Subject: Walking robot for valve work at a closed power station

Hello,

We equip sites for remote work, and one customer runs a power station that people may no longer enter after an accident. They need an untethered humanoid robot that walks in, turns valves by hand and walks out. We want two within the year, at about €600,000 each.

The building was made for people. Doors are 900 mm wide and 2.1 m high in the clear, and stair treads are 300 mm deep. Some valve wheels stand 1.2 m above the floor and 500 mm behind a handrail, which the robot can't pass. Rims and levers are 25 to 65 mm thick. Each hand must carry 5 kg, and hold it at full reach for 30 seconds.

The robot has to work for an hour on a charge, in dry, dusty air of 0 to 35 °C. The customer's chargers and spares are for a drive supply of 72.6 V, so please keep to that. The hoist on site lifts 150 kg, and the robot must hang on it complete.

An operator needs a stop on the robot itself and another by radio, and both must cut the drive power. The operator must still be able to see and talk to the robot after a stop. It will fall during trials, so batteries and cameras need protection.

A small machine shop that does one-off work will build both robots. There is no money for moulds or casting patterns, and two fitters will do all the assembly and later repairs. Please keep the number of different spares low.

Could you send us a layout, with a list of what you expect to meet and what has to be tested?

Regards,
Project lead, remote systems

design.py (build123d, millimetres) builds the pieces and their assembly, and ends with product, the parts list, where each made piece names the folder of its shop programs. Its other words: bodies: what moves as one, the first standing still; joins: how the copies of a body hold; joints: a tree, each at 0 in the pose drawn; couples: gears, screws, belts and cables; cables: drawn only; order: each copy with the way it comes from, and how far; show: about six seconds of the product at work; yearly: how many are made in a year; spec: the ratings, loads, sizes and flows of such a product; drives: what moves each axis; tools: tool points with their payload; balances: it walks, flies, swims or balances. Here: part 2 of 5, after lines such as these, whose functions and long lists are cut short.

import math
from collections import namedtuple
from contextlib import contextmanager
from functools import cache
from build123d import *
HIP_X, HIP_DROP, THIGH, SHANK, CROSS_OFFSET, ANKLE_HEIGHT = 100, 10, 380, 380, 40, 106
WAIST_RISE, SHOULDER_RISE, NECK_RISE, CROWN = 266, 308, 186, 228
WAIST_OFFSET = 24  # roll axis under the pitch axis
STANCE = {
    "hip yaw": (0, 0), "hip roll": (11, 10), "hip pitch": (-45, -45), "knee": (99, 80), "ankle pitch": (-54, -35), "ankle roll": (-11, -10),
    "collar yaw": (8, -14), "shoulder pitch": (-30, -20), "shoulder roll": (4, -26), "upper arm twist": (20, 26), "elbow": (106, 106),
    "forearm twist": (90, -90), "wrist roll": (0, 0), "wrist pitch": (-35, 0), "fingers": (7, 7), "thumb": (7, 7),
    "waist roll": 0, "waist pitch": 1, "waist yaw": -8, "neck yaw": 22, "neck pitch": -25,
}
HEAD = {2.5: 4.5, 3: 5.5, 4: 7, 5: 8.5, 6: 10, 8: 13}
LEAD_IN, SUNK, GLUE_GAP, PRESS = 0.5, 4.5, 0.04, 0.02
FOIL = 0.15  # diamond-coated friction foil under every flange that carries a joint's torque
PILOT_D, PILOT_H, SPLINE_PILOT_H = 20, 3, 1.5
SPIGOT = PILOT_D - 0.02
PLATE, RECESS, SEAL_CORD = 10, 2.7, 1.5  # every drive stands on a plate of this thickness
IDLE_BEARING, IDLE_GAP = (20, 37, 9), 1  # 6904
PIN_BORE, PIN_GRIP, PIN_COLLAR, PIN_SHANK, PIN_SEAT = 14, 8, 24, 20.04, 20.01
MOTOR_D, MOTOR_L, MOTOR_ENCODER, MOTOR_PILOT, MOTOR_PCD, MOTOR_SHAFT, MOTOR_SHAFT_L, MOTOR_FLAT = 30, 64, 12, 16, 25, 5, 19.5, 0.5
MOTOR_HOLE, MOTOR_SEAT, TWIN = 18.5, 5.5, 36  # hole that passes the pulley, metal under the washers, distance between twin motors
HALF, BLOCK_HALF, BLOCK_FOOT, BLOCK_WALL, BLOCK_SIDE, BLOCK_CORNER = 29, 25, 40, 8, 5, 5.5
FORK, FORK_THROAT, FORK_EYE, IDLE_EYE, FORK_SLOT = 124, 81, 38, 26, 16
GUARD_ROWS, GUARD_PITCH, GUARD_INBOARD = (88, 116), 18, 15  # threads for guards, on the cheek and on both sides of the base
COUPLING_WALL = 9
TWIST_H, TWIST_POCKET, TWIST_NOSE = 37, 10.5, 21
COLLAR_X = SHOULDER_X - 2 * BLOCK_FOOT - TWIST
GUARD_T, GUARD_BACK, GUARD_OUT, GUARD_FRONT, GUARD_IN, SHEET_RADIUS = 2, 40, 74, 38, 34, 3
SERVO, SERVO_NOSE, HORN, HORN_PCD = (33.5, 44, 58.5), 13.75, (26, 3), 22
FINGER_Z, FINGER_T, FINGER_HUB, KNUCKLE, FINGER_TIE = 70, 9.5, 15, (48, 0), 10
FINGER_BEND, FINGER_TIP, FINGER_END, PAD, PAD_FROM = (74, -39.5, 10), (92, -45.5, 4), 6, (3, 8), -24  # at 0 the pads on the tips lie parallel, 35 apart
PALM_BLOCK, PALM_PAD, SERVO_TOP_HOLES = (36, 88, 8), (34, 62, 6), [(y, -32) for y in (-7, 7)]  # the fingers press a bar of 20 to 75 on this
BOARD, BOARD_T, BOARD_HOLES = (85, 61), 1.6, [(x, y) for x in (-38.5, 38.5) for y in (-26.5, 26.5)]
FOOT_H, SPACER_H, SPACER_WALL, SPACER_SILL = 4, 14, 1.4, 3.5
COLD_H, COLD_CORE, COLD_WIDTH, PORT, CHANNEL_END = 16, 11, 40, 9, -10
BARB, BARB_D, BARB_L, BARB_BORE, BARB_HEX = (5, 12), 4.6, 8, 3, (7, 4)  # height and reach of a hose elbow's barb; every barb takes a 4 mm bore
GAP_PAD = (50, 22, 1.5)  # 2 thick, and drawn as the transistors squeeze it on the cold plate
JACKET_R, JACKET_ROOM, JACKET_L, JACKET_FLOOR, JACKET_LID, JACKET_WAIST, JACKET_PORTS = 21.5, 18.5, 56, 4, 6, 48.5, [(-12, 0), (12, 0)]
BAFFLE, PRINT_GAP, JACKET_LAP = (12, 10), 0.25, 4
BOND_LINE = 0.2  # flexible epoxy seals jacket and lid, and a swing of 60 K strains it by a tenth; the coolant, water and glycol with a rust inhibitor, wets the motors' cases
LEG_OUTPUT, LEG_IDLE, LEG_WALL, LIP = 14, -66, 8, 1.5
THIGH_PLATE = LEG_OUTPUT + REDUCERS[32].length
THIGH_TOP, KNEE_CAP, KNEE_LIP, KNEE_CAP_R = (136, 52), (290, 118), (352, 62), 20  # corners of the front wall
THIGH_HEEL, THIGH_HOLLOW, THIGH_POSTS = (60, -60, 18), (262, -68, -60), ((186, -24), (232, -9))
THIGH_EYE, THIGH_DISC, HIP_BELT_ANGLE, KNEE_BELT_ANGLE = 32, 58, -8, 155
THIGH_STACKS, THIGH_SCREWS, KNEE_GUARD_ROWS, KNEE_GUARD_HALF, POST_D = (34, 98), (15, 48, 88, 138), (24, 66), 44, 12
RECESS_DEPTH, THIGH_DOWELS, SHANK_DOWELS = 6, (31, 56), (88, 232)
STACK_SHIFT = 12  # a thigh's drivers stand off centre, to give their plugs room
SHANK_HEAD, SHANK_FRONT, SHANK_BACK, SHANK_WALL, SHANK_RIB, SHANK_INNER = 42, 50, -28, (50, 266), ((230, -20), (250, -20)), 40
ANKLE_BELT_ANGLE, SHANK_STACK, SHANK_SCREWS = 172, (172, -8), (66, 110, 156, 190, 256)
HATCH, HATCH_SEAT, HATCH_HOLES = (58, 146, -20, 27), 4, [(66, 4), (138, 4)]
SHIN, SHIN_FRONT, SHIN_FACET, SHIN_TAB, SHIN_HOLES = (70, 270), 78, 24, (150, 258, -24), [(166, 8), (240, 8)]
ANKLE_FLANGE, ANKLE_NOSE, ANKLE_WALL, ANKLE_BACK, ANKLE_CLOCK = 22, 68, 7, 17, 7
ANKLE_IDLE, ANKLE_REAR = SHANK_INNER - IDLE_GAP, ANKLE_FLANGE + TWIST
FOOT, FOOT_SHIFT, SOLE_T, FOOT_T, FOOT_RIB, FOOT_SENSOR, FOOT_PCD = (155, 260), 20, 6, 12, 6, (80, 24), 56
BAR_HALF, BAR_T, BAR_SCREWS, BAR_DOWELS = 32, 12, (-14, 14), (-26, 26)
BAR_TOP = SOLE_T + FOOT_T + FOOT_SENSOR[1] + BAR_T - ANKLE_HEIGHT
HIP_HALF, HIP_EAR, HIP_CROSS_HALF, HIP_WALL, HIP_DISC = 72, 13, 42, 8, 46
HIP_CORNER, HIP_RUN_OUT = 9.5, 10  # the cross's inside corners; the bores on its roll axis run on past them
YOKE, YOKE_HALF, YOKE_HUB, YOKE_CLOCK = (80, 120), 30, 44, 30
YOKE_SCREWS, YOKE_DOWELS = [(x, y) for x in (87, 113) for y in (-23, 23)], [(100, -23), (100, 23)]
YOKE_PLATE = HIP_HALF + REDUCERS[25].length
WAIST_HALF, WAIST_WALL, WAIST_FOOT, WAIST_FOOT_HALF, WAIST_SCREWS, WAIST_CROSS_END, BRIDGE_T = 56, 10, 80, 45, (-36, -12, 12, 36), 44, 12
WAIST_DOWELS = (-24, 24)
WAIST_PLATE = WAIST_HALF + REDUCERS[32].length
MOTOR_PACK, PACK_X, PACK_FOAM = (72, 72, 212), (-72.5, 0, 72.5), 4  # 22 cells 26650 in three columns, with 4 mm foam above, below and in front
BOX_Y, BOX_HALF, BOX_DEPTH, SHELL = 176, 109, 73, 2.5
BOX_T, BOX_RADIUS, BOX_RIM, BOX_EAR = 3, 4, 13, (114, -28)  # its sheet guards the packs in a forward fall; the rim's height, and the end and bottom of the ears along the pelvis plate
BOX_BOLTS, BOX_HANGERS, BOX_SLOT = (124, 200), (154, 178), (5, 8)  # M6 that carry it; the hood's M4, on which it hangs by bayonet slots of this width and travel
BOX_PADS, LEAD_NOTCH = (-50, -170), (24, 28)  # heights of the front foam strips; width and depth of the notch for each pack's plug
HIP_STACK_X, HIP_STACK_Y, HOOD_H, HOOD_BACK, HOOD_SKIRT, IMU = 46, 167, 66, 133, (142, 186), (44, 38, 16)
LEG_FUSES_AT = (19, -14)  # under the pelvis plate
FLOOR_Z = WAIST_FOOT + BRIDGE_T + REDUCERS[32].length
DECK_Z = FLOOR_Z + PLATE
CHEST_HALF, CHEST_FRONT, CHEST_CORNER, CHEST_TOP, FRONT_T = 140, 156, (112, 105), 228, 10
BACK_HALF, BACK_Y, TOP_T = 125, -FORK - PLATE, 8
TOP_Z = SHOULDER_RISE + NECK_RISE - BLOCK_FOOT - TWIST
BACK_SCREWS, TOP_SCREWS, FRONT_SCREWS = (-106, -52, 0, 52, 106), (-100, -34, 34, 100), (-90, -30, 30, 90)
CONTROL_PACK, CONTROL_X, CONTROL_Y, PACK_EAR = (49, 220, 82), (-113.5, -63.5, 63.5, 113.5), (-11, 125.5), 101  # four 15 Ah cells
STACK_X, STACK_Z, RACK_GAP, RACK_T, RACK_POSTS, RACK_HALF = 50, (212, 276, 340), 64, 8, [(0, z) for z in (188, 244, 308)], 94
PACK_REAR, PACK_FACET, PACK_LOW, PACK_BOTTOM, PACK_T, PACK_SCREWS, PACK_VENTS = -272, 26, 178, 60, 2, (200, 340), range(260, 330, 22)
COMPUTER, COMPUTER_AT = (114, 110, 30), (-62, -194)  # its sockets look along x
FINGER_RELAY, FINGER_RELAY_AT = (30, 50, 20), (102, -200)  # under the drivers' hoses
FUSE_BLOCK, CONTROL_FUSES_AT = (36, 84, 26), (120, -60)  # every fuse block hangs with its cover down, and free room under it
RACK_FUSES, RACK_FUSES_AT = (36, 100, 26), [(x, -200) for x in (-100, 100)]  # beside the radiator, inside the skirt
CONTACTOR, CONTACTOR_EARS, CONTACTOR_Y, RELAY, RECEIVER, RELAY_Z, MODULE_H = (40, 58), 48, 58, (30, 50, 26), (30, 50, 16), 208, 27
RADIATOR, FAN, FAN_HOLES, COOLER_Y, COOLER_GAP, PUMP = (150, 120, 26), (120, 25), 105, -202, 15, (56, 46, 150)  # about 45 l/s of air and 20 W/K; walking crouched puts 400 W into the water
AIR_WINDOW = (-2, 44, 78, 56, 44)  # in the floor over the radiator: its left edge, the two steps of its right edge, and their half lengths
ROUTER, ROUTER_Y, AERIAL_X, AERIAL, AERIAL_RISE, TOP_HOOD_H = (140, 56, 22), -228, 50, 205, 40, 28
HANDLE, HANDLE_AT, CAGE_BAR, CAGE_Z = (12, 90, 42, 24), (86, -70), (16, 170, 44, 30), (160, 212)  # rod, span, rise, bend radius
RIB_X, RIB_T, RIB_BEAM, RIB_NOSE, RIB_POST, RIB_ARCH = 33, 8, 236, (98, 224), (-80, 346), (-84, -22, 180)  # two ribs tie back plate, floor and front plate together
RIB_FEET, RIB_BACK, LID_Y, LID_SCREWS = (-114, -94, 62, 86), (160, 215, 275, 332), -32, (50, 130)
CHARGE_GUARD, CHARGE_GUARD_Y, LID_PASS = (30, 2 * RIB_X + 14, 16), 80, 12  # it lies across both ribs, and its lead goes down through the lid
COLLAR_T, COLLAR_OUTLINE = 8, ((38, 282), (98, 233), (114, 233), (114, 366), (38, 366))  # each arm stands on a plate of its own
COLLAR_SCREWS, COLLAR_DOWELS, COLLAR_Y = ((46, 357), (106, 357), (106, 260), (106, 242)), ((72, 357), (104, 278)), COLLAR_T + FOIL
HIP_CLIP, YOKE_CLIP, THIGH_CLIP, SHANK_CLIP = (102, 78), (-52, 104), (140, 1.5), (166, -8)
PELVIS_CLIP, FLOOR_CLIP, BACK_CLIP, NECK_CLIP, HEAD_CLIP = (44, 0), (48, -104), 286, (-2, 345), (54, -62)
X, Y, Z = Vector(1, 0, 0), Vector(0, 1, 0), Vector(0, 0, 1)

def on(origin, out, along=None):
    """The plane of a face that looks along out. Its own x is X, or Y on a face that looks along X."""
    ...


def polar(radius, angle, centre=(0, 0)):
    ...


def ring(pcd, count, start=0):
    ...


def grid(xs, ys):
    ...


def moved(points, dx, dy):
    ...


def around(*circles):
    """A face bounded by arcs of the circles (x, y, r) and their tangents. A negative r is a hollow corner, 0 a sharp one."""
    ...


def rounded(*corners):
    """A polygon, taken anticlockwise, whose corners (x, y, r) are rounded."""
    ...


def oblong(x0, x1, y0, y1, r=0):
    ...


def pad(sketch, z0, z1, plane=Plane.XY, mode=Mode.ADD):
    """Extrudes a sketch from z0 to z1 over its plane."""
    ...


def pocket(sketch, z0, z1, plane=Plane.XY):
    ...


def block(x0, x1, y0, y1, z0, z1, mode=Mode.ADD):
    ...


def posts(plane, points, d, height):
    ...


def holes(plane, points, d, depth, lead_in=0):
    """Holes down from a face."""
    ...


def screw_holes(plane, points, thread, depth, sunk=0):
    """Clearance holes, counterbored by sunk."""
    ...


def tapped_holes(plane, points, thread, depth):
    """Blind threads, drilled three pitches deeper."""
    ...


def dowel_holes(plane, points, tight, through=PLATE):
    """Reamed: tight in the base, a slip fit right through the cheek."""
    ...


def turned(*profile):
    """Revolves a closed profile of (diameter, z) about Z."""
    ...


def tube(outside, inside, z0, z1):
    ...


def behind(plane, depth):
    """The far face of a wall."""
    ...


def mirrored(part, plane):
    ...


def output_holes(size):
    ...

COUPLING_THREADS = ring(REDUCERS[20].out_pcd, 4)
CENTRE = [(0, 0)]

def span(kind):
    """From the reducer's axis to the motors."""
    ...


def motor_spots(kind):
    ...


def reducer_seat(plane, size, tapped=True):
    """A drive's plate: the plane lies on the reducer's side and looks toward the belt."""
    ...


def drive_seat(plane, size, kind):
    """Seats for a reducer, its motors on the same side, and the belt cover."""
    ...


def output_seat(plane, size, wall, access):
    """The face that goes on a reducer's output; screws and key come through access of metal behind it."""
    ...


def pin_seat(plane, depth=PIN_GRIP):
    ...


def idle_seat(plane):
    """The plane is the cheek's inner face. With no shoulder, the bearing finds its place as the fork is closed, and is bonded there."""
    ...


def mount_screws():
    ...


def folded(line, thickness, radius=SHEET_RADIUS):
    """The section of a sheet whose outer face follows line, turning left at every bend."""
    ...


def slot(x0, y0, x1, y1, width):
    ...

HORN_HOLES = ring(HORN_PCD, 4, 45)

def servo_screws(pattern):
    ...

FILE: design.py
def make_servo_output():
    end = SERVO[1] / 2 + HORN[1]
    with BuildPart() as horns:
        posts(on((0, -end, 0), Y), CENTRE, 8, 2 * end)
        for s in (-1, 1):
            posts(on((0, s * end, 0), -s * Y), CENTRE, HORN[0], HORN[1] - 0.05)
            holes(on((0, s * end, 0), s * Y), HORN_HOLES, 2.5, HORN[1])
    return horns.part


def finger_circles(grow=0):
    """A slanted face draws a bar to the palm, and a straight tip pinches."""
    tip, back = FINGER_TIP, (FINGER_TIP[0] - 2, FINGER_TIP[1] + 8, FINGER_END)
    return [(x, y, r + grow) for x, y, r in ((0, 0, FINGER_HUB), (KNUCKLE[0] - 13, KNUCKLE[1] - 19, -9), FINGER_BEND, tip, back, (*KNUCKLE, 9))]


def make_finger():
    with BuildPart() as finger:
        pad(around(*finger_circles()), -FINGER_T / 2, FINGER_T / 2)
        screw_holes(Plane.XY.offset(FINGER_T / 2), HORN_HOLES, 2.5, FINGER_T)
        screw_holes(Plane.XY.offset(FINGER_T / 2), [KNUCKLE], 4, FINGER_T)
    return finger.part


def make_finger_pad():
    """It wraps the slanted face, the bend and the tip."""
    with BuildPart() as grip:
        pad(around(*finger_circles(PAD[0])), 0, PAD[1])
        pocket(around(*finger_circles()), 0, PAD[1])
        far = 2 * FINGER_TIP[0]
        pad(rounded((0, -far, 0), (far, -far, 0), (far, FINGER_TIP[1], 0), (FINGER_BEND[0], FINGER_TIP[1], 0), (FINGER_BEND[0], PAD_FROM, 0), (0, PAD_FROM, 0)), 0, PAD[1], mode=Mode.INTERSECT)
    return grip.part


def make_palm_block():
    """It bridges the two servos."""
    width, length, height = PALM_BLOCK
    with BuildPart() as bridge:
        pad(oblong(-width / 2, width / 2, -length / 2, length / 2, 3), 0, height)
        screw_holes(Plane.XY.offset(height), servo_screws(SERVO_TOP_HOLES), 2.5, height, 3.5)
    return bridge.part


def make_palm_pad():
    width, length, height = PALM_PAD
    with BuildPart() as cushion:
        pad(oblong(-width / 2, width / 2, -length / 2, length / 2, 4), 0, height)
    return cushion.part


# ---------------------------------------------------------------- drivers and cooling

def make_board():
    with BuildPart() as board:
        pad(oblong(-BOARD[0] / 2, BOARD[0] / 2, -BOARD[1] / 2, BOARD[1] / 2, 2), 0, BOARD_T)
        holes(Plane.XY.offset(BOARD_T), BOARD_HOLES, 3.2, BOARD_T)
    return board.part


def make_spacer_frame():
    """It walls in the power board's live side; a sill leaves too low a gap for a finger under the plugs."""
    x, y = BOARD[0] / 2, BOARD[1] / 2
    with BuildPart() as spacer:
        pad(oblong(-x, x, -y, y, 4), 0, SPACER_H)
        pocket(oblong(SPACER_WALL - x, x - SPACER_WALL, SPACER_WALL - y, y - SPACER_WALL, 4 - SPACER_WALL), 0, SPACER_H)
        block(0, x, 7.5 - y, y - 7.5, SPACER_SILL, SPACER_H, Mode.SUBTRACT)
        posts(Plane.XY, BOARD_HOLES, 7, SPACER_H)
        screw_holes(Plane.XY.offset(SPACER_H), BOARD_HOLES, 3, SPACER_H)
    return spacer.part


def make_stack_foot():
    x, y = BOARD_HOLES[-1]
    with BuildPart() as foot:
        posts(Plane.XY, BOARD_HOLES, 6.5, FOOT_H)
        for x0, x1, y0, y1 in ((-x, x, y + 1, y + 2.6), (-x, x, -y - 2.6, -y - 1), (-x - 2.6, -x - 1, -y, y)):
            block(x0, x1, y0, y1, 0, FOOT_H - 1)
        screw_holes(Plane.XY.offset(FOOT_H), BOARD_HOLES, 3, FOOT_H)
    return foot.part


CHANNELS = [*((on((BOARD[0] / 2, y, 0), X), BOARD[0] / 2 - CHANNEL_END + 3) for y in (-PORT, PORT)), (on((CHANNEL_END, COLD_WIDTH / 2, 0), Y), COLD_WIDTH / 2 + PORT)]


def make_cold_plate():
    (x, y), end, side = BOARD_HOLES[-1], BOARD[0] / 2, COLD_WIDTH / 2
    with BuildPart() as plate:
        ear = x - 4
        half = [(-end, -y - 4, 3), (-ear, -y - 4, 3), (-ear, -side, 3.5), (ear, -side, 3.5), (ear, -y - 4, 3), (end, -y - 4, 3)]
        pad(rounded(*half, *((-u, -v, r) for u, v, r in half)), -COLD_CORE / 2, COLD_CORE / 2)
        posts(Plane.XY.offset(-COLD_H / 2), BOARD_HOLES, 6.5, COLD_H)
        screw_holes(Plane.XY.offset(COLD_H / 2), BOARD_HOLES, 3, COLD_H)
        for mouth, depth in CHANNELS:
            drilled = Wire.make_polygon([(0, 0), (2.5, 0), (2.5, -7), (2.1, -7), (2.1, -depth), (0, -depth - 2.1 / math.tan(math.radians(59)))])
            revolve(mouth * (Plane.XZ * Face(drilled)), Axis(mouth.origin, mouth.z_dir), mode=Mode.SUBTRACT)
    return plate.part


def make_gap_pad():
    with BuildPart() as sheet:
        pad(oblong(-GAP_PAD[0] / 2, GAP_PAD[0] / 2, -GAP_PAD[1] / 2, GAP_PAD[1] / 2), 0, GAP_PAD[2])
    return sheet.part


def make_set_screw():
    with BuildPart() as plug:
        turned((0, -5), (4, -5), (5, -4.5), (5, 0), (0, 0))
        with BuildSketch():
            RegularPolygon(1.25, 6, major_radius=False)
        extrude(amount=-2, mode=Mode.SUBTRACT)
    return plug.part


def make_hose_elbow():
    """M5 thread down z; the barb for a 4 mm bore points along x."""
    with BuildPart() as elbow:
        turned((0, -4), (5, -4), (5, 0), (8, 0), (8, 9), (0, 9))
        posts(on((0, 0, BARB[0]), X), CENTRE, BARB_D, BARB[1])
        holes(on((0, 0, -4), -Z), CENTRE, BARB_BORE + 0.1, 11)
        holes(on((BARB[1], 0, BARB[0]), X), CENTRE, BARB_BORE, BARB[1])
    return elbow.part


def make_hose_barb():
    """Straight, so that a socket drives it between the motors."""
    across, height = BARB_HEX
    with BuildPart() as barb:
        turned((0, -4), (5, -4), (5, height), (BARB_D, height), (BARB_D, height + BARB_L), (0, height + BARB_L))
        with BuildSketch():
            RegularPolygon(across / 2, 6, major_radius=False)
        extrude(amount=height)
        holes(on((0, 0, -4), -Z), CENTRE, BARB_BORE, 4 + height + BARB_L)
    return barb.part


def figure_eight(r):
    return around((0, -TWIN / 2, r), (JACKET_WAIST, 0, r - JACKET_R - 30), (0, TWIN / 2, r), (-JACKET_WAIST, 0, r - JACKET_R - 30))


TWIN_SPOTS = [(0, -TWIN / 2), (0, TWIN / 2)]


def make_water_jacket():
    with BuildPart() as jacket:
        pad(figure_eight(JACKET_R), -JACKET_L, 0)
        pocket(figure_eight(JACKET_ROOM), -JACKET_L, -JACKET_FLOOR)
        holes(Plane.XY, TWIN_SPOTS, MOTOR_D + 2 * BOND_LINE, JACKET_FLOOR)
    return jacket.part


def make_jacket_baffle():
    """It shuts the short way between the motors, so that the water runs round both."""
    with BuildPart() as baffle:
        pad(oblong(-BAFFLE[0] / 2, BAFFLE[0] / 2, -BAFFLE[1] / 2, BAFFLE[1] / 2), PRINT_GAP + JACKET_LAP - JACKET_L, -JACKET_FLOOR)
        holes(Plane.XY, TWIN_SPOTS, MOTOR_D + 2 * PRINT_GAP, JACKET_L)
    return baffle.part


def make_jacket_lid():
    """Its spigot is bonded in the jacket."""
    top = Plane.XY.offset(JACKET_LAP)
    with BuildPart() as lid:
        pad(figure_eight(JACKET_R), -JACKET_LID, 0)
        pad(figure_eight(JACKET_ROOM - BOND_LINE), 0, JACKET_LAP)
        holes(top, TWIN_SPOTS, MOTOR_D + 2 * BOND_LINE, JACKET_LID + JACKET_LAP, LEAD_IN)
        holes(top, JACKET_PORTS, 5, JACKET_LID + JACKET_LAP)
    return lid.part


# ---------------------------------------------------------------- legs, drawn for the right side

def handed(part, side):
    return part if side > 0 else mirrored(part, Plane.XZ)


def along_wall(a, b, distance, depth=0.0):
    """A point along the wall from a to b, and depth behind its face."""
    u = (Vector(b) - Vector(a)).normalized()
    return a[0] + u.X * distance + u.Y * depth, a[1] + u.Y * distance - u.X * depth


def wall_face(a, b, distance, z, depth, out):
    """A plane on that wall, with its x across the limb; out is 1 on its face and -1 behind it."""
    u = (Vector(b) - Vector(a)).normalized()
    return Plane((*along_wall(a, b, distance, depth), z), x_dir=-Z, z_dir=Vector(-u.Y, u.X) * out)


def thigh_edge(overrun):
    """The two circles between which a side plate follows the thigh's front wall."""
    turn = (Vector(KNEE_CAP) - Vector(THIGH_TOP)).get_angle(Vector(KNEE_LIP) - Vector(KNEE_CAP))
    corner = along_wall(KNEE_CAP, KNEE_LIP, KNEE_CAP_R * math.tan(math.radians(turn / 2)), KNEE_CAP_R)
    return (*corner, KNEE_CAP_R + LIP), (*along_wall(THIGH_TOP, KNEE_CAP, -overrun, -40 - LIP), -40)


def thigh_screws():
    return [*(along_wall(THIGH_TOP, KNEE_CAP, s, LEG_WALL / 2) for s in THIGH_SCREWS), *(along_wall(KNEE_CAP, KNEE_LIP, s, LEG_WALL / 2) for s in (36, 76)), *THIGH_POSTS]


def thigh_dowels():
    return [along_wall(*ends, s, LEG_WALL / 2) for ends, s in zip(((THIGH_TOP, KNEE_CAP), (KNEE_CAP, KNEE_LIP)), THIGH_DOWELS)]


def belt_plane(x, z, out, angle):
    return Plane((x, 0, z), x_dir=(*polar(1, angle), 0), z_dir=out)


THIGH_HALF = (THIGH_PLATE - LEG_IDLE + IDLE_GAP) / 2
THIGH_MIDDLE = THIGH_PLATE - THIGH_HALF
KNEE_GUARD_HOLES = grid((-KNEE_GUARD_HALF, KNEE_GUARD_HALF), KNEE_GUARD_ROWS)


def make_thigh_plate(side):
    outside = THIGH_PLATE + PLATE
    with BuildPart() as plate:
        pad(around((0, 0, THIGH_DISC), THIGH_HEEL, THIGH_HOLLOW, (THIGH, 0, THIGH_DISC), *thigh_edge(30)), THIGH_PLATE, outside)
        pocket(rounded((168, -8, 10), (262, 22, 10), (270, 88, 10), (160, 42, 10)), outside - RECESS_DEPTH, outside)
        drive_seat(belt_plane(0, THIGH_PLATE, Z, HIP_BELT_ANGLE), 32, "hip")
        drive_seat(belt_plane(THIGH, THIGH_PLATE, Z, KNEE_BELT_ANGLE), 32, "knee")
        screw_holes(Plane.XY.offset(outside), thigh_screws(), 4, PLATE, SUNK)
        dowel_holes(Plane.XY.offset(outside), thigh_dowels(), tight=False)
    return handed(plate.part, side)


def make_thigh_front():
    """A bent wall between plate and cheek, the same for both legs."""
    # no cutter reaches down this wall in a thigh of one block
    spots = thigh_screws()[:-len(THIGH_POSTS)]
    with BuildPart() as front:
        pad(folded([KNEE_LIP, KNEE_CAP, THIGH_TOP], LEG_WALL, KNEE_CAP_R - LEG_WALL), -THIGH_HALF, THIGH_HALF)
        tapped_holes(Plane.XY.offset(THIGH_HALF), spots, 4, 10)
        tapped_holes(on((0, 0, -THIGH_HALF), -Z), [(x, -y) for x, y in spots], 4, 10)
        dowel_holes(Plane.XY.offset(THIGH_HALF), thigh_dowels(), tight=True)
        dowel_holes(on((0, 0, -THIGH_HALF), -Z), [(x, -y) for x, y in thigh_dowels()], tight=True)
        for s in THIGH_STACKS:
            holes(wall_face(THIGH_TOP, KNEE_CAP, s, 0, 0, 1), moved(BOARD_HOLES, STACK_SHIFT, 0) + moved(BOARD_HOLES, -STACK_SHIFT, 0), 3, LEG_WALL)
        holes(wall_face(KNEE_CAP, KNEE_LIP, 0, 0, 0, 1), [(x, -y) for x, y in KNEE_GUARD_HOLES], 4, LEG_WALL)
    return front.part


def make_thigh_post():
    with BuildPart() as post:
        posts(Plane.XY.offset(-THIGH_HALF), CENTRE, POST_D, 2 * THIGH_HALF)
        for out in (Z, -Z):
            tapped_holes(on(out * THIGH_HALF, out), CENTRE, 4, 10)
    return post.part


def make_thigh_cheek(side):
    with BuildPart() as cheek:
        pad(around((0, 0, THIGH_EYE), THIGH_HEEL, THIGH_HOLLOW, (THIGH, 0, THIGH_EYE), *thigh_edge(74)), -PLATE, 0)
        for groove in (((54, -64, 8), (268, 12, 8), (276, 46, 8), (46, -38, 8)), ((44, -28, 8), (278, 56, 8), (284, 100, 8), (40, -6, 8)), ((284, 6, 8), (346, -8, 8), (354, 36, 8), (298, 90, 8))):
            pocket(rounded(*groove), -PLATE, RECESS_DEPTH - PLATE)
        for x in (0, THIGH):
            idle_seat(on((x, 0, 0), Z))
        screw_holes(on((0, 0, -PLATE), -Z), [(x, -y) for x, y in thigh_screws()], 4, PLATE, SUNK)
        dowel_holes(Plane.XY, thigh_dowels(), tight=False)
        holes(Plane.XY, [THIGH_CLIP], 4, PLATE)
    return handed(cheek.part, side)


def make_knee_guard():
    half = (THIGH_PLATE - LEG_IDLE) / 2 - 1
    with BuildPart() as guard:
        pad(oblong(-half, half, 0, sum(KNEE_GUARD_ROWS), 4), 0, GUARD_T)
        screw_holes(Plane.XY.offset(GUARD_T), KNEE_GUARD_HOLES, 4, GUARD_T)
    return guard.part


def shank_screws():
    return [*((x, SHANK_FRONT - LEG_WALL / 2) for x in SHANK_SCREWS), *SHANK_RIB]


def shank_dowels():
    return [(x, SHANK_FRONT - LEG_WALL / 2) for x in SHANK_DOWELS]


def shank_stack_plane():
    return Plane((SHANK_STACK[0], SHANK_FRONT - LEG_WALL, SHANK_STACK[1]), x_dir=X, z_dir=-Y)


def make_shank_shell(side):
    inner, half = LEG_IDLE + PLATE, LEG_WALL / 2
    first, last = ((x, SHANK_FRONT - half, half) for x in SHANK_WALL)
    outside = on((0, 0, LEG_IDLE), -Z)
    with BuildPart() as shell:
        pad(around((0, 0, SHANK_HEAD), (75, SHANK_BACK - 60, -60), (310, SHANK_BACK - 60, -60), (SHANK, 0, FORK_EYE), last, first), LEG_IDLE, inner)
        pad(around((0, 0, SHANK_HEAD), (80, SHANK_FRONT - LEG_WALL - 30, -30), last, first), inner, LEG_OUTPUT)
        pad(around(first, last), LEG_OUTPUT, SHANK_INNER)
        pad(slot(*SHANK_RIB[0], *SHANK_RIB[1], 12), inner, SHANK_INNER)
        pocket(oblong(*HATCH, 6), LEG_IDLE, LEG_IDLE + HATCH_SEAT)
        pocket(oblong(HATCH[0] + 18, HATCH[1] - 16, HATCH[2] + 5, HATCH[3] - 5, 10), LEG_IDLE, inner)
        pocket(oblong(SHIN_HOLES[0][0] + 10, SHIN_HOLES[1][0] - 18, -18, 32, 10), LEG_IDLE, inner)
        output_seat(on((0, 0, LEG_OUTPUT), Z), 32, 12, LEG_OUTPUT - LEG_IDLE)
        pin_seat(outside, LEG_OUTPUT - LEG_IDLE)
        drive_seat(belt_plane(SHANK, inner, -Z, ANKLE_BELT_ANGLE), 20, "hinge")
        tapped_holes(on((0, 0, SHANK_INNER), Z), shank_screws(), 4, 10)
        dowel_holes(on((0, 0, SHANK_INNER), Z), shank_dowels(), tight=True)
        holes(shank_stack_plane(), BOARD_HOLES, 3, LEG_WALL)
        holes(outside, [(x, -y) for x, y in SHIN_HOLES], 4, PLATE)
        tapped_holes(outside.offset(-HATCH_SEAT), [(x, -y) for x, y in HATCH_HOLES[:1]], 3, 4)
        holes(outside, [(x, -y) for x, y in HATCH_HOLES[1:]], 3, PLATE)
    return handed(shell.part, side)


def make_shank_cheek(side):
    half = LEG_WALL / 2
    with BuildPart() as cheek:
        pad(around((84, SHANK_BACK + 20, 20), (300, SHANK_BACK + 20, 20), (SHANK, 0, IDLE_EYE), (SHANK_WALL[1], SHANK_FRONT - half, half + LIP), (SHANK_WALL[0] + 8, SHANK_FRONT - half, half + LIP)), 0, PLATE)
        for x0, x1 in ((78, SHIN_HOLES[0][0] - 10), (SHIN_HOLES[0][0] + 10, SHIN_HOLES[1][0] - 18)):
            pocket(oblong(x0, x1, -16, 32, 10), 0, PLATE)
        pocket(rounded((262, -16, 8), (348, -12, 8), (348, 18, 8), (262, 36, 8)), PLATE - RECESS_DEPTH, PLATE)
        idle_seat(on((SHANK, 0, 0), -Z))
        screw_holes(Plane.XY.offset(PLATE), shank_screws(), 4, PLATE, SUNK)
        dowel_holes(Plane.XY.offset(PLATE), shank_dowels(), tight=False)
        holes(Plane.XY.offset(PLATE), [*SHIN_HOLES, SHANK_CLIP], 4, PLATE)
    return handed(cheek.part, side)


def make_shank_hatch():
    with BuildPart() as hatch:
        pad(oblong(HATCH[0] + 0.4, HATCH[1] - 0.4, HATCH[2] + 0.4, HATCH[3] - 0.4, 6), 0, GUARD_T)
        screw_holes(Plane.XY.offset(GUARD_T), HATCH_HOLES, 3, GUARD_T)
    return hatch.part


SHIN_HALF = (SHANK_INNER + PLATE - LEG_IDLE) / 2 + GUARD_T
SHIN_LINE = [(SHIN_TAB[2], -SHIN_HALF), (SHIN_FRONT - SHIN_FACET, -SHIN_HALF), (SHIN_FRONT, SHIN_FACET - SHIN_HALF), (SHIN_FRONT, SHIN_HALF - SHIN_FACET), (SHIN_FRONT - SHIN_FACET, SHIN_HALF), (SHIN_TAB[2], SHIN_HALF)]


def make_shin_guard():
    edge, far = HATCH[3] + 5, SHIN_TAB[2] - 9
    with BuildPart() as guard:
        pad(folded(SHIN_LINE, GUARD_T), *SHIN, Plane.YZ)
        pocket(rounded((0, far, 0), (SHIN_TAB[0], far, 0), (SHIN_TAB[0], edge, 4), (0, edge, 0)), -SHIN_HALF, SHIN_HALF)
        pocket(rounded((SHIN_TAB[1], far, 0), (SHANK, far, 0), (SHANK, edge, 0), (SHIN_TAB[1], edge, 4)), -SHIN_HALF, SHIN_HALF)
        screw_holes(Plane.XY.offset(SHIN_HALF), SHIN_HOLES, 4, 2 * SHIN_HALF)
    return guard.part


def ankle_output(side=1):
    return Plane((0, 0, -HALF), x_dir=(*polar(1, -side * ANKLE_CLOCK), 0), z_dir=-Z)


def make_ankle_block(side):
    """The pitch axis is z; the roll axis runs along y, further down."""
    top, bottom, motor = -BLOCK_HALF - 1, CROSS_OFFSET + BLOCK_HALF + 1, CROSS_OFFSET - span("twist")
    flange = on((CROSS_OFFSET, -ANKLE_FLANGE, 0), -Y)
    with BuildPart() as ankle:
        pad(rounded((-ANKLE_FLANGE, -HALF, 2), (ANKLE_NOSE, -HALF, 10), (ANKLE_NOSE, ANKLE_IDLE, 18), (-ANKLE_FLANGE, ANKLE_IDLE, 2)), top, bottom, Plane.YZ)
        pocket(oblong(ANKLE_BACK - ANKLE_FLANGE, ANKLE_NOSE - PIN_GRIP, ANKLE_WALL - HALF, ANKLE_IDLE - PIN_GRIP, 10), top, bottom, Plane.YZ)
        pocket(slot(motor - CROSS_OFFSET, 0, motor - CROSS_OFFSET - 30, 0, 2 * FORK_SLOT), -ANKLE_FLANGE, 0, flange)
        output_seat(ankle_output(), 20, ANKLE_WALL, HALF + ANKLE_IDLE)
        holes(ankle_output(), CENTRE, PILOT_D, HALF + ANKLE_IDLE)
        pin_seat(on((0, 0, ANKLE_IDLE), Z))
        pin_seat(on((CROSS_OFFSET, ANKLE_NOSE, 0), Y))
        holes(flange, CENTRE, PILOT_D, ANKLE_BACK, LEAD_IN)
        tapped_holes(flange, COUPLING_THREADS, 6, 9)
    return handed(ankle.part, side)


UPRIGHT_HOLES, UPRIGHT_DOWELS = (grid(xs, [BAR_TOP - BAR_T / 2]) for xs in (BAR_SCREWS, BAR_DOWELS))


def make_upright(driven):
    """z = 0 is the face toward the ankle."""
    with BuildPart() as upright:
        pad(around((0, 0, IDLE_EYE), (-66, -24, -40), (-BAR_HALF, BAR_TOP - BAR_T, 0), (BAR_HALF, BAR_TOP - BAR_T, 0), (66, -24, -40)), -PLATE, 0)
        if driven:
            holes(Plane.XY, CENTRE, PILOT_D, PLATE, LEAD_IN)
            screw_holes(Plane.XY, output_holes(20), 6, PLATE)
        else:
            idle_seat(Plane.XY)
        screw_holes(Plane.XY, UPRIGHT_HOLES, 6, PLATE)
        dowel_holes(Plane.XY, UPRIGHT_DOWELS, tight=False)
    return upright.part


FOOT_HOLES = ring(FOOT_PCD, 4, 45)


def make_foot_bar():
    front = -ANKLE_NOSE - IDLE_GAP
    with BuildPart() as bar:
        block(-BAR_HALF, BAR_HALF, front, ANKLE_REAR, -BAR_T, 0)
        pocket(oblong(-16, 16, 42, ANKLE_REAR - 20, 8), -BAR_T, 0)
        screw_holes(Plane.XY, FOOT_HOLES, 6, BAR_T, 6)
        for y, out in ((front, -Y), (ANKLE_REAR, Y)):
            tapped_holes(on((0, y, -BAR_T / 2), out), [(x, 0) for x in BAR_SCREWS], 6, 11)
            dowel_holes(on((0, y, -BAR_T / 2), out), [(x, 0) for x in BAR_DOWELS], tight=True)
    return bar.part


def foot_outline():
    return oblong(-FOOT[0] / 2, FOOT[0] / 2, FOOT_SHIFT - FOOT[1] / 2, FOOT_SHIFT + FOOT[1] / 2, 14)


def make_foot_plate():
    x, back, front, hub = FOOT[0] / 2 - 14, FOOT_SHIFT - FOOT[1] / 2 + 14, FOOT_SHIFT + FOOT[1] / 2 - 14, FOOT_SENSOR[0] / 2 + 20
    with BuildPart() as plate:
        pad(foot_outline(), 0, FOOT_T - FOOT_RIB)
        pad(around((x, back, 5), (hub, 0, -18), (x, front, 5), (0, hub + 10, -18), (-x, front, 5), (-hub, 0, -18), (-x, back, 5), (0, -hub, -18)), FOOT_T - FOOT_RIB, FOOT_T)
        screw_holes(on((0, 0, 0), -Z), FOOT_HOLES, 6, FOOT_T, 6)
    return plate.part


def make_sole():
    with BuildPart() as sole:
        pad(foot_outline(), 0, SOLE_T)
    return sole.part


def hip_roll_face(side=1):
    return on((-HIP_DROP, -side * HIP_HALF, 0), -side * Y, Z)


def make_hip_cross(side):
    """The pitch axis is z; the roll axis runs along y, a little higher."""
    h, ear, w = HIP_HALF, HIP_HALF - HIP_EAR, HIP_WALL
    with BuildPart() as cross:
        pad(rounded((h, LEG_OUTPUT, 2), (-ear, LEG_OUTPUT, 5.5), (-ear, 33, 2), (-h, 33, 2), (-h, -34, 10), (-44, LEG_IDLE, 10), (44, LEG_IDLE, 10), (h, -34, 10)), -HIP_CROSS_HALF, HIP_CROSS_HALF, Plane.YZ)
        pocket(rounded(*((y, z, HIP_CORNER) for y, z in ((h - w, LEG_OUTPUT - w), (-ear, LEG_OUTPUT - w), (-ear, -36), (-41, LEG_IDLE + w), (41, LEG_IDLE + w), (h - w, -31)))), -HIP_CROSS_HALF, HIP_CROSS_HALF, Plane.YZ)
        output_seat(on((0, 0, LEG_OUTPUT), Z), 32, w, LEG_OUTPUT - LEG_IDLE)
        pin_seat(on((0, 0, LEG_IDLE), -Z))
        output_seat(hip_roll_face(), 25, ANKLE_WALL, 2 * h)
        holes(behind(hip_roll_face(), 2 * h), output_holes(25), 11.5, 2 * h - ANKLE_WALL)
        holes(hip_roll_face(), CENTRE, PILOT_D, HIP_EAR + HIP_RUN_OUT)
        pin_seat(on((-HIP_DROP, h, 0), Y), w + HIP_RUN_OUT)
    return handed(cross.part, side)


def yoke_outline(eye):
    return around((0, 0, eye), (YOKE[0], -YOKE_HALF, 0), (YOKE[1], -YOKE_HALF, 0), (YOKE[1], YOKE_HALF, 0), (YOKE[0], YOKE_HALF, 0))


def make_hip_drive_cheek():
    with BuildPart() as cheek:
        pad(yoke_outline(HIP_DISC), 0, PLATE)
        drive_seat(Plane.XY, 25, "roll")
        screw_holes(Plane.XY.offset(PLATE), YOKE_SCREWS, 6, PLATE)
        dowel_holes(Plane.XY.offset(PLATE), YOKE_DOWELS, tight=False)
    return cheek.part

def make_hip_idle_cheek():
    with BuildPart() as cheek:
        pad(yoke_outline(IDLE_EYE), -PLATE, 0)
        pocket(oblong(30, YOKE[0] - 2, -17, 17, 8), -PLATE, RECESS_DEPTH - PLATE)
        idle_seat(Plane.XY)
        screw_holes(on((0, 0, -PLATE), -Z), YOKE_SCREWS, 6, PLATE, 6)
        dowel_holes(Plane.XY, YOKE_DOWELS, tight=False)
    return cheek.part


def make_hip_bridge():
    front, roof = -HIP_HALF - IDLE_GAP, YOKE[1] - COUPLING_WALL
    with BuildPart() as bridge:
        block(-YOKE_HALF, YOKE_HALF, front, YOKE_PLATE, *YOKE)
        posts(Plane.XY.offset(YOKE[0]), CENTRE, 2 * YOKE_HUB, YOKE[1] - YOKE[0])
        fillet([e for e in bridge.edges().filter_by(Axis.Z) if 1 < abs(e.center().Y) < YOKE_HUB], 10)
        pocket(oblong(-24, 24, front + 18, YOKE_PLATE - 18, 10) + Face(Wire.make_circle(YOKE_HUB - 5)), YOKE[0], roof)
        block(-FORK_SLOT, FORK_SLOT, 0, YOKE_PLATE, YOKE[0], roof, Mode.SUBTRACT)
        holes(Plane.XY.offset(YOKE[1]), CENTRE, PILOT_D, COUPLING_WALL, LEAD_IN)
        screw_holes(Plane.XY.offset(YOKE[1]).rotated((0, 0, YOKE_CLOCK)), output_holes("20H"), 8, COUPLING_WALL)
        for s in (-1, 1):
            holes(on((s * YOKE_HALF, *YOKE_CLIP), s * X), CENTRE, 4, YOKE_HALF)
        for y, out in ((front, -Y), (YOKE_PLATE, Y)):
            tapped_holes(on((0, y, 0), out, Z), YOKE_SCREWS, 6, 11)
            dowel_holes(on((0, y, 0), out, Z), YOKE_DOWELS, tight=True)
    return bridge.part


# ---------------------------------------------------------------- pelvis and waist

WAIST_ROWS = (WAIST_PLATE + PLATE / 2, -WAIST_HALF - IDLE_GAP - PLATE / 2)  # the two cheeks of a waist fork
IMU_HOLES = [(-IMU[0] / 2 + 4, 0), (IMU[0] / 2 - 4, 0)]
BOX_BACK, BOX_FRONT, BOX_FLOOR = BOX_Y - BOX_DEPTH / 2, BOX_Y + BOX_DEPTH / 2 + PACK_FOAM, -MOTOR_PACK[2] - 2 * PACK_FOAM  # inside
BOX_LINE = [(BOX_HALF + BOX_T, BOX_EAR[0]), (BOX_HALF + BOX_T, BOX_FRONT + BOX_T), (-BOX_HALF - BOX_T, BOX_FRONT + BOX_T), (-BOX_HALF - BOX_T, BOX_EAR[0])]
BOX_FLOOR_LINE = [(BOX_BACK - BOX_T, 0), (BOX_BACK - BOX_T, BOX_FLOOR - BOX_T), (BOX_FRONT, BOX_FLOOR - BOX_T)]


def box_flank(side, proud):
    """So far outside the pelvis plate's edge, and halfway up it."""
    return on((side * (BOX_HALF + proud), 0, PLATE / 2), side * X)


def make_pelvis_plate():
    tip, front, top = HIP_X + span("twist") + TWIST_NOSE + 1, WAIST_ROWS[1] - 9, Plane.XY.offset(PLATE)
    half = [(56, front, 10), (HIP_X + 28, -57, 30), (tip, -34, 14), (tip, 34, 14), (HIP_X + 28, 55, 20), (BOX_HALF, 59, 10), (BOX_HALF, BOX_FRONT, 6)]
    with BuildPart() as plate:
        pad(rounded(*half, *((-x, y, r) for x, y, r in half[::-1])), 0, PLATE)
        pocket(oblong(-50, 50, 32, 82, 10), 0, PLATE)
        pocket(oblong(-44, 44, -44, -24, 9.5), 0, PLATE)
        for s in (-1, 1):
            seat = on((s * HIP_X, 0, 0), Z, s * X)
            pocket(oblong(*sorted((s * 60, s * 94)), 60, 124, 10), 0, PLATE)
            reducer_seat(seat, "20H")
            holes(seat.offset(PLATE), mount_screws(), 5, PLATE)
            holes(top, moved(BOARD_HOLES, s * HIP_STACK_X, HIP_STACK_Y), 3, PLATE)
            holes(top, [(s * x, y) for x, y in (HIP_CLIP, PELVIS_CLIP)], 4, PLATE)
            holes(top, moved(case_holes(FUSE_BLOCK), s * LEG_FUSES_AT[0], LEG_FUSES_AT[1]), 4, PLATE)
            tapped_holes(box_flank(s, 0), grid(BOX_HANGERS, [0]), 4, 11)
            tapped_holes(box_flank(s, 0), grid(BOX_BOLTS, [0]), 6, 11)
        screw_holes(top, grid(WAIST_SCREWS, WAIST_ROWS), 6, PLATE)
        dowel_holes(top, grid(WAIST_DOWELS, WAIST_ROWS), tight=False)
        holes(top, IMU_HOLES, 3, PLATE)
    return plate.part


def make_motor_pack():
    with BuildPart() as pack:
        pad(oblong(-MOTOR_PACK[0] / 2, MOTOR_PACK[0] / 2, -MOTOR_PACK[1] / 2, MOTOR_PACK[1] / 2, 8), -MOTOR_PACK[2], 0)
    return pack.part


def make_pack_foam():
    with BuildPart() as foam:
        pad(oblong(10 - BOX_HALF, BOX_HALF - 10, -20, 20, 4), -PACK_FOAM, 0)
    return foam.part


def make_battery_box():
    """Front and sides. The front bears on the pelvis plate's edge, and sides and floor lead a blow past the packs. With its four bolts out, it is drawn forward and lowered."""
    (ear, under), (width, travel), out = BOX_EAR, BOX_SLOT, BOX_HALF + BOX_T
    back, bottom, r, z = BOX_BACK - BOX_T, BOX_FLOOR - BOX_T, width / 2, PLATE / 2
    with BuildPart() as box:
        pad(folded(BOX_LINE, BOX_T, BOX_RADIUS), bottom, BOX_RIM)
        pad(rounded((back, bottom, 0), (2 * BOX_FRONT, bottom, 0), (2 * BOX_FRONT, BOX_RIM, 0), (ear, BOX_RIM, 4), (ear, -z, 4), (back, under, 6)), -out - 1, out + 1, Plane.YZ, Mode.INTERSECT)
        for y in BOX_HANGERS:
            mouth = y - travel
            pocket(rounded((mouth - r, z - r, 2), (y + r, z - r, 2), (y + r, z + r, 2), (mouth + r, z + r, 1), (mouth + r, BOX_RIM, 0), (mouth - r, BOX_RIM, 0)), -out, out, Plane.YZ)
        screw_holes(box_flank(1, BOX_T), grid(BOX_BOLTS, [0]), 6, 2 * out)
    return box.part


def make_battery_box_floor():
    """Floor and back wall, TIG welded between the box's sides."""
    width, depth = LEAD_NOTCH
    with BuildPart() as floor:
        pad(folded(BOX_FLOOR_LINE, BOX_T, BOX_RADIUS), -BOX_HALF, BOX_HALF, Plane.YZ)
        fillet(floor.edges().filter_by(Axis.Z).group_by(Axis.Y)[-1], BOX_RADIUS)
        for x in PACK_X:
            pocket(oblong(x - width / 2, x + width / 2, -depth, depth, 8), 0, BOX_T, on((0, BOX_BACK, 0), -Y))
    return floor.part


def make_pelvis_hood():
    """Its skirts lie over the battery box's bayonet slots."""
    def outline(inset):
        return oblong(inset - out, out - inset, HOOD_BACK + inset, BOX_FRONT + BOX_T - inset, BOX_RADIUS + BOX_T - inset)
    out = BOX_HALF + BOX_T
    with BuildPart() as hood:
        pad(outline(0), BOX_RIM + 0.3, PLATE + HOOD_H)
        chamfer(hood.edges().group_by(Axis.Z)[-1], 2)
        pocket(outline(SHELL), PLATE, PLATE + HOOD_H - SHELL)
        for s in (-1, 1):
            block(*sorted((s * out, s * (out + SHELL))), *HOOD_SKIRT, -2, BOX_RIM + PLATE)
            screw_holes(box_flank(s, BOX_T + SHELL), grid(BOX_HANGERS, [0]), 4, SHELL)
            block(*sorted((s * 56, s * 104)), HOOD_BACK, HOOD_BACK + SHELL, 0, PLATE + HOOD_H - 6, Mode.SUBTRACT)
    return hood.part


def make_imu():
    with BuildPart() as unit:
        pad(oblong(-IMU[0] / 2, IMU[0] / 2, -IMU[1] / 2, IMU[1] / 2, 3), 0, 4)
        pad(oblong(8 - IMU[0] / 2, IMU[0] / 2 - 8, -IMU[1] / 2, IMU[1] / 2, 3), 4, IMU[2])
        screw_holes(Plane.XY.offset(4), IMU_HOLES, 3, 4)
    return unit.part


def waist_foot():
    return (WAIST_FOOT_HALF, WAIST_FOOT, 0), (-WAIST_FOOT_HALF, WAIST_FOOT, 0)


def make_waist_drive_cheek():
    with BuildPart() as cheek:
        pad(around((0, 0, THIGH_DISC), *((x, y, 21) for x, y in motor_spots("waist")), *waist_foot()), 0, PLATE)
        drive_seat(Plane.XY, 32, "waist")
        tapped_holes(on((0, WAIST_FOOT, PLATE / 2), Y), [(x, 0) for x in WAIST_SCREWS], 6, 11)
        dowel_holes(on((0, WAIST_FOOT, PLATE / 2), Y), [(x, 0) for x in WAIST_DOWELS], tight=True)
    return cheek.part


def make_waist_idle_cheek():
    with BuildPart() as cheek:
        pad(around((0, 0, IDLE_EYE + 2), *waist_foot()), -PLATE, 0)
        pocket(oblong(-22, 22, 28, 58, 10), -PLATE, 0)
        idle_seat(Plane.XY)
        tapped_holes(on((0, WAIST_FOOT, -PLATE / 2), Y), [(x, 0) for x in WAIST_SCREWS], 6, 11)
        dowel_holes(on((0, WAIST_FOOT, -PLATE / 2), Y), [(x, 0) for x in WAIST_DOWELS], tight=True)
    return cheek.part


def make_waist_cross():
    """The roll axis is y; the pitch axis runs along x, higher up."""
    h, inner = WAIST_HALF, WAIST_HALF - WAIST_WALL
    with BuildPart() as cross:
        pad(oblong(-h, h, -h, h, 14), -WAIST_CROSS_END, WAIST_OFFSET + WAIST_CROSS_END)
        pocket(oblong(-inner, inner, -inner, inner, 9.5), -WAIST_CROSS_END, WAIST_OFFSET + WAIST_CROSS_END)
        for out, z in ((Y, 0), (-X, WAIST_OFFSET)):
            output_seat(on(out * h + Z * z, out), 32, WAIST_WALL, 2 * h)
            pin_seat(on(out * -h + Z * z, -out), WAIST_WALL)
    return cross.part


BRIDGE_HOLES = grid([-x for x in WAIST_ROWS], WAIST_SCREWS)


def make_waist_bridge():
    """It is solid, because the pitch drive's whole torque twists it between the drive cheek and the yaw output."""
    with BuildPart() as bridge:
        pad(oblong(-WAIST_PLATE - PLATE, WAIST_HALF + IDLE_GAP + PLATE, -WAIST_FOOT_HALF, WAIST_FOOT_HALF, 3), 0, BRIDGE_T)
        holes(Plane.XY.offset(BRIDGE_T), CENTRE, PILOT_D, BRIDGE_T, LEAD_IN)
        screw_holes(Plane.XY.offset(BRIDGE_T), output_holes(32), 8, BRIDGE_T)
        screw_holes(Plane.XY.offset(BRIDGE_T), BRIDGE_HOLES, 6, BRIDGE_T)
        dowel_holes(Plane.XY.offset(BRIDGE_T), grid([-x for x in WAIST_ROWS], WAIST_DOWELS), tight=False, through=BRIDGE_T)
    return bridge.part


# ---------------------------------------------------------------- chest and backpack

YAW_PLANE = on((0, 0, FLOOR_Z), Z, -Y)
CONTROL_PLACES = [*(Pos(x, CONTROL_Y[0], DECK_Z) for x in CONTROL_X), Pos(0, CONTROL_Y[1], DECK_Z) * Rot(0, 0, 90)]
PACK_THREADS, FLOOR_PASSES = [(0, -PACK_EAR), (0, PACK_EAR)], [(-30, -71), (30, -71)]
PACK_HOLES = [tuple((place * Pos(*p)).position)[:2] for place in CONTROL_PLACES for p in PACK_THREADS]
FLOOR_SCREWS = [(x, BACK_Y + PLATE / 2) for x in BACK_SCREWS] + grid((-RIB_X, RIB_X), RIB_FEET)
RIB_SCREWS, NOSE_SCREWS = grid((-RIB_X, RIB_X), RIB_BACK), grid((-RIB_X, RIB_X), [(RIB_NOSE[1] + RIB_BEAM) / 2])
CONTACTOR_HOLES = [(0, -CONTACTOR_EARS / 2), (0, CONTACTOR_EARS / 2)]
COOLER_HOLES = grid((-FAN_HOLES / 2, FAN_HOLES / 2), (-FAN_HOLES / 2, FAN_HOLES / 2))
SIDE_SCREWS, SKIRT_SCREWS, PUMP_HOLES = (-90, 70), (-176, -230), [(0, DECK_Z + 20), (0, DECK_Z + 130)]
STACK_SPOTS = grid((-STACK_X, STACK_X), STACK_Z)
RACK_HANGERS = [(x, BACK_Y - RACK_GAP - RACK_T / 2) for x in (-80, 80)]
BACK_FACE = on((0, BACK_Y, 0), -Y)


def case_holes(sizes):
    return [(0, s * (sizes[1] / 2 - 7)) for s in (-1, 1)]


def pack_line(grow=0.0):
    """The backpack's outline from its left front corner round to its right."""
    x, y, cut = BACK_HALF + grow, PACK_REAR - grow, PACK_FACET + 0.6 * grow
    return [(-x, -FORK), (-x, y + cut), (cut - x, y), (x - cut, y), (x, y + cut), (x, -FORK)]


def pack_outline(grow, front):
    line = pack_line(grow)
    return rounded((line[0][0], front, 0), *((x, y, 4) for x, y in line[1:-1]), (line[-1][0], front, 0))


def make_chest_floor():
    half = [(BACK_HALF - PACK_FACET, PACK_REAR, 5), (BACK_HALF, PACK_REAR + PACK_FACET, 5), (BACK_HALF, BACK_Y - 8, 5.5), (CHEST_HALF, 6 - FORK, 5), (CHEST_HALF, CHEST_CORNER[1], 5), (CHEST_CORNER[0], CHEST_FRONT, 0)]
    top = Plane.XY.offset(DECK_Z)
    with BuildPart() as floor:
        pad(rounded(*half, *((-x, y, r) for x, y, r in half[::-1])), FLOOR_Z, DECK_Z)
        for s in (-1, 1):
            for x0, x1, y0, y1 in ((46, 126, 56, 80), (6, 88, 112, 142)):
                pocket(oblong(*sorted((s * x0, s * x1)), y0, y1, 10), FLOOR_Z, DECK_Z)
            tapped_holes(on((s * CHEST_HALF, 0, FLOOR_Z + PLATE / 2), s * X), [(y, 0) for y in SIDE_SCREWS], 4, 7)
            tapped_holes(on((s * BACK_HALF, 0, FLOOR_Z + PLATE / 2), s * X), [(y, 0) for y in SKIRT_SCREWS], 4, 7)
        pocket(oblong(76, 128, -16, 44, 10), FLOOR_Z, DECK_Z)
        pocket(oblong(-26, 26, 86.5, 104, 8), FLOOR_Z, DECK_Z)
        edge, inner, outer, long, short = AIR_WINDOW  # the radiator's air and the looms come up before the computer's sockets
        pocket(rounded((edge, COOLER_Y - long, 8), (inner, COOLER_Y - long, 8), (inner, COOLER_Y - short, 3), (outer, COOLER_Y - short, 8), (outer, COOLER_Y + short, 8), (inner, COOLER_Y + short, 6),
                       (inner, BACK_Y - 4, 8), (edge, BACK_Y - 4, 8)), FLOOR_Z, DECK_Z)
        pocket(oblong(72, 116, BACK_Y - 19, BACK_Y - 2, 8), FLOOR_Z, DECK_Z)
        reducer_seat(YAW_PLANE, 32)
        holes(YAW_PLANE.offset(PLATE), mount_screws(), 5, PLATE)
        holes(top, [(s * FLOOR_CLIP[0], FLOOR_CLIP[1]) for s in (-1, 1)], 4, PLATE)
        holes(top, [tuple(Vector(p).rotate(Axis.Z, -STANCE["waist yaw"]))[:2] for p in BRIDGE_HOLES], 12, PLATE)
        holes(top, FLOOR_PASSES, 14, PLATE)
        screw_holes(top, PACK_HOLES, 5, PLATE)
        screw_holes(on((0, 0, FLOOR_Z), -Z), [(x, -y) for x, y in FLOOR_SCREWS], 5, PLATE, 5)
        holes(top, moved(COOLER_HOLES, 0, COOLER_Y) + moved(case_holes(COMPUTER), *COMPUTER_AT) + moved(CONTACTOR_HOLES, 0, CONTACTOR_Y) + moved(case_holes(FINGER_RELAY), *FINGER_RELAY_AT), 4, PLATE)
        holes(top, moved(case_holes(FUSE_BLOCK), *CONTROL_FUSES_AT) + [p for spot in RACK_FUSES_AT for p in moved(case_holes(RACK_FUSES), *spot)], 4, PLATE)
        tapped_holes(on((0, CHEST_FRONT, FLOOR_Z + PLATE / 2), Y), [(x, 0) for x in FRONT_SCREWS], 5, 8)
    return floor.part


def sided(points, side):
    return [(side * x, z) for x, z in points]


COLLAR_THREADS = moved(COUPLING_THREADS, COLLAR_X, SHOULDER_RISE)


def make_collar_plate(side):
    """It is screwed to the collar's fork on the bench. The arm then goes on two dowels in the back plate, and four screws hold it from the front."""
    face, end = on((0, COLLAR_T - FORK, 0), Y, -X), FOIL + PILOT_H
    with BuildPart() as plate:
        pad(rounded(*((*p, 6) for p in COLLAR_OUTLINE)), FORK - COLLAR_T, FORK, Plane.XZ)
        posts(face, [(-COLLAR_X, SHOULDER_RISE)], SPIGOT, end)
        chamfer(plate.edges().group_by(Axis.Y)[-1], LEAD_IN)
        screw_holes(face, sided([*COLLAR_THREADS, *COLLAR_SCREWS], -1), 6, COLLAR_T)
        dowel_holes(face, sided(COLLAR_DOWELS, -1), tight=False, through=COLLAR_T)
    return plate.part if side > 0 else mirrored(plate.part, Plane.YZ)


def make_back_plate():
    top = TOP_Z - TOP_T
    with BuildPart() as plate:
        block(-BACK_HALF, BACK_HALF, BACK_Y, -FORK, DECK_Z, top)
        for s in (-1, 1):
            for x0, x1, z0, z1 in ((44, 82, 190, 272), (96, 116, 152, 190), (44, 90, 152, 172)):
                pocket(oblong(*sorted((s * x0, s * x1)), z0, z1, 9.5), -PLATE, 0, BACK_FACE)
            tapped_holes(on((s * BACK_HALF, BACK_Y + PLATE / 2, 0), s * X, Z), [(z, 0) for z in (*PACK_SCREWS, BACK_CLIP)], 4, 8)
            holes(BACK_FACE, sided(COLLAR_THREADS, s), HEAD[6] + 1, PLATE)
            holes(BACK_FACE, sided(COLLAR_SCREWS, s), 6, PLATE)
            dowel_holes(on((0, -FORK, 0), Y, -X), sided(COLLAR_DOWELS, s), tight=True)
        screw_holes(BACK_FACE, PUMP_HOLES, 4, PLATE, SUNK)
        holes(BACK_FACE, [p for spot in STACK_SPOTS for p in moved(BOARD_HOLES, *spot)], 3, PLATE)
        holes(BACK_FACE, RACK_POSTS, 5, PLATE)
        holes(BACK_FACE, [NECK_CLIP], 4, PLATE)
        screw_holes(BACK_FACE, RIB_SCREWS, 5, PLATE, 5)
        tapped_holes(on((0, BACK_Y + PLATE / 2, DECK_Z), -Z), [(x, 0) for x in BACK_SCREWS], 5, 10)
        tapped_holes(on((0, BACK_Y + PLATE / 2, top), Z), [(x, 0) for x in TOP_SCREWS], 5, 8)
    return plate.part


def make_chest_rib():
    """It carries the arms' moment from the back plate to the waist, and props the cage; x runs forward and y up."""
    (nose, under), (post, top), (arch_rear, arch_front, arch_top), half = RIB_NOSE, RIB_POST, RIB_ARCH, RIB_T / 2
    with BuildPart() as rib:
        pad(rounded((-FORK, DECK_Z, 0), (arch_rear, DECK_Z, 0), (arch_rear, arch_top, 12), (arch_front, arch_top, 12), (arch_front, DECK_Z, 0), (nose, DECK_Z, 0), (nose, under, 8), (CHEST_FRONT, under, 0),
                    (CHEST_FRONT, RIB_BEAM, 0), (post, RIB_BEAM, 12), (post, RIB_BEAM + 30, 30), (18 - FORK, top, 8), (-FORK, top, 0)), -half, half)
        pocket(oblong(32, nose - 14, DECK_Z + 24, RIB_BEAM - 20, 10), -half, half)
        tapped_holes(on((-FORK, 0, 0), -X), [(z, 0) for z in RIB_BACK], 5, 10)
        tapped_holes(on((CHEST_FRONT, 0, 0), X), [(NOSE_SCREWS[0][1], 0)], 5, 10)
        tapped_holes(on((0, DECK_Z, 0), -Y), [(y, 0) for y in RIB_FEET], 5, 10)
        tapped_holes(on((0, RIB_BEAM, 0), Y), [(y, 0) for y in LID_SCREWS], 3, 6)
        tapped_holes(on((0, RIB_BEAM, 0), Y), [(CHARGE_GUARD_Y, 0)], 4, 8)
        holes(Plane.XY.offset(half), [(y, RELAY_Z) for _, y in case_holes(RELAY)], 4, RIB_T)
    return rib.part


def make_chest_lid():
    """It shuts the contactor in between the ribs."""
    half = RIB_X + RIB_T / 2
    with BuildPart() as lid:
        pad(oblong(-half, half, LID_Y, CHEST_FRONT - 0.3, 2), RIB_BEAM, RIB_BEAM + SHELL)
        screw_holes(Plane.XY.offset(RIB_BEAM + SHELL), grid((-RIB_X, RIB_X), LID_SCREWS), 3, SHELL)
        screw_holes(Plane.XY.offset(RIB_BEAM + SHELL), grid((-RIB_X, RIB_X), [CHARGE_GUARD_Y]), 4, SHELL)
        holes(Plane.XY.offset(RIB_BEAM + SHELL), [(0, CHARGE_GUARD_Y)], LID_PASS, SHELL)
    return lid.part


def make_rack_plate():
    with BuildPart() as plate:
        pad(oblong(-RACK_HALF, RACK_HALF, STACK_Z[0] - 31, TOP_Z - TOP_T, 4), 0, RACK_T)
        for x, z in STACK_SPOTS:
            pocket(oblong(x - 31, x + 31, z - 24, z + 24, 10), 0, RACK_T)
        holes(Plane.XY.offset(RACK_T), [p for spot in STACK_SPOTS for p in moved(BOARD_HOLES, *spot)], 3, RACK_T)
        screw_holes(Plane.XY.offset(RACK_T), RACK_POSTS, 5, RACK_T)
        tapped_holes(on((0, TOP_Z - TOP_T, RACK_T / 2), Y), [(x, 0) for x, _ in RACK_HANGERS], 4, 6)
    return plate.part


def make_spacer(outside, inside, length):
    with BuildPart() as sleeve:
        tube(outside, inside, 0, length)
    return sleeve.part


TOP_STAYS = [(s * COLLAR_X + GUARD_PITCH / 2 * t, COLLAR_Y - GUARD_ROWS[0]) for s in (-1, 1) for t in (-1, 1)]
HANDLE_FEET = [(s * HANDLE_AT[0], HANDLE_AT[1] + t * HANDLE[1] / 2) for s in (-1, 1) for t in (-1, 1)]
HOOD_HOLES = [(-84, -254), (84, -254), (0, -166)]
HOOD_FRONT, HOOD_NOTCH = -152, (66, 108, 14)  # the hoses to pump and head leave by the notches


def make_top_plate():
    half = [(BACK_HALF - PACK_FACET, PACK_REAR, 5), (BACK_HALF, PACK_REAR + PACK_FACET, 5), (BACK_HALF, 4 - FORK, 10), (110, -100, 20), (98, -14, 12), (32, FORK_EYE + 4, 20)]
    top = Plane.XY.offset(TOP_Z)
    with BuildPart() as plate:
        pad(rounded(*half, *((-x, y, r) for x, y, r in half[::-1])), TOP_Z - TOP_T, TOP_Z)
        for s in (-1, 1):
            for x0, x1, y0, y1 in ((12, 112, -192, -142), (12, 72, -258, -212), (84, 112, -244, -212), (8, 44, -118, -80)):
                pocket(oblong(*sorted((s * x0, s * x1)), y0, y1, 10), TOP_Z - TOP_T, TOP_Z)
        holes(top, [(0, -span("twist"))], MOTOR_D + 4, TOP_T)
        holes(top, CENTRE, PILOT_D, TOP_T, LEAD_IN)
        holes(top, COUPLING_THREADS, 6, TOP_T)
        screw_holes(top, [(x, BACK_Y + PLATE / 2) for x in TOP_SCREWS], 5, TOP_T)
        screw_holes(top, TOP_STAYS, 4, TOP_T)
        screw_holes(top, RACK_HANGERS, 4, TOP_T, SUNK)
        screw_holes(top, HANDLE_FEET, 5, TOP_T)
        holes(top, HOOD_HOLES + moved(case_holes(ROUTER), 0, ROUTER_Y), 4, TOP_T)
    return plate.part


CAGE_FEET = grid((-CAGE_BAR[1] / 2, CAGE_BAR[1] / 2), CAGE_Z)
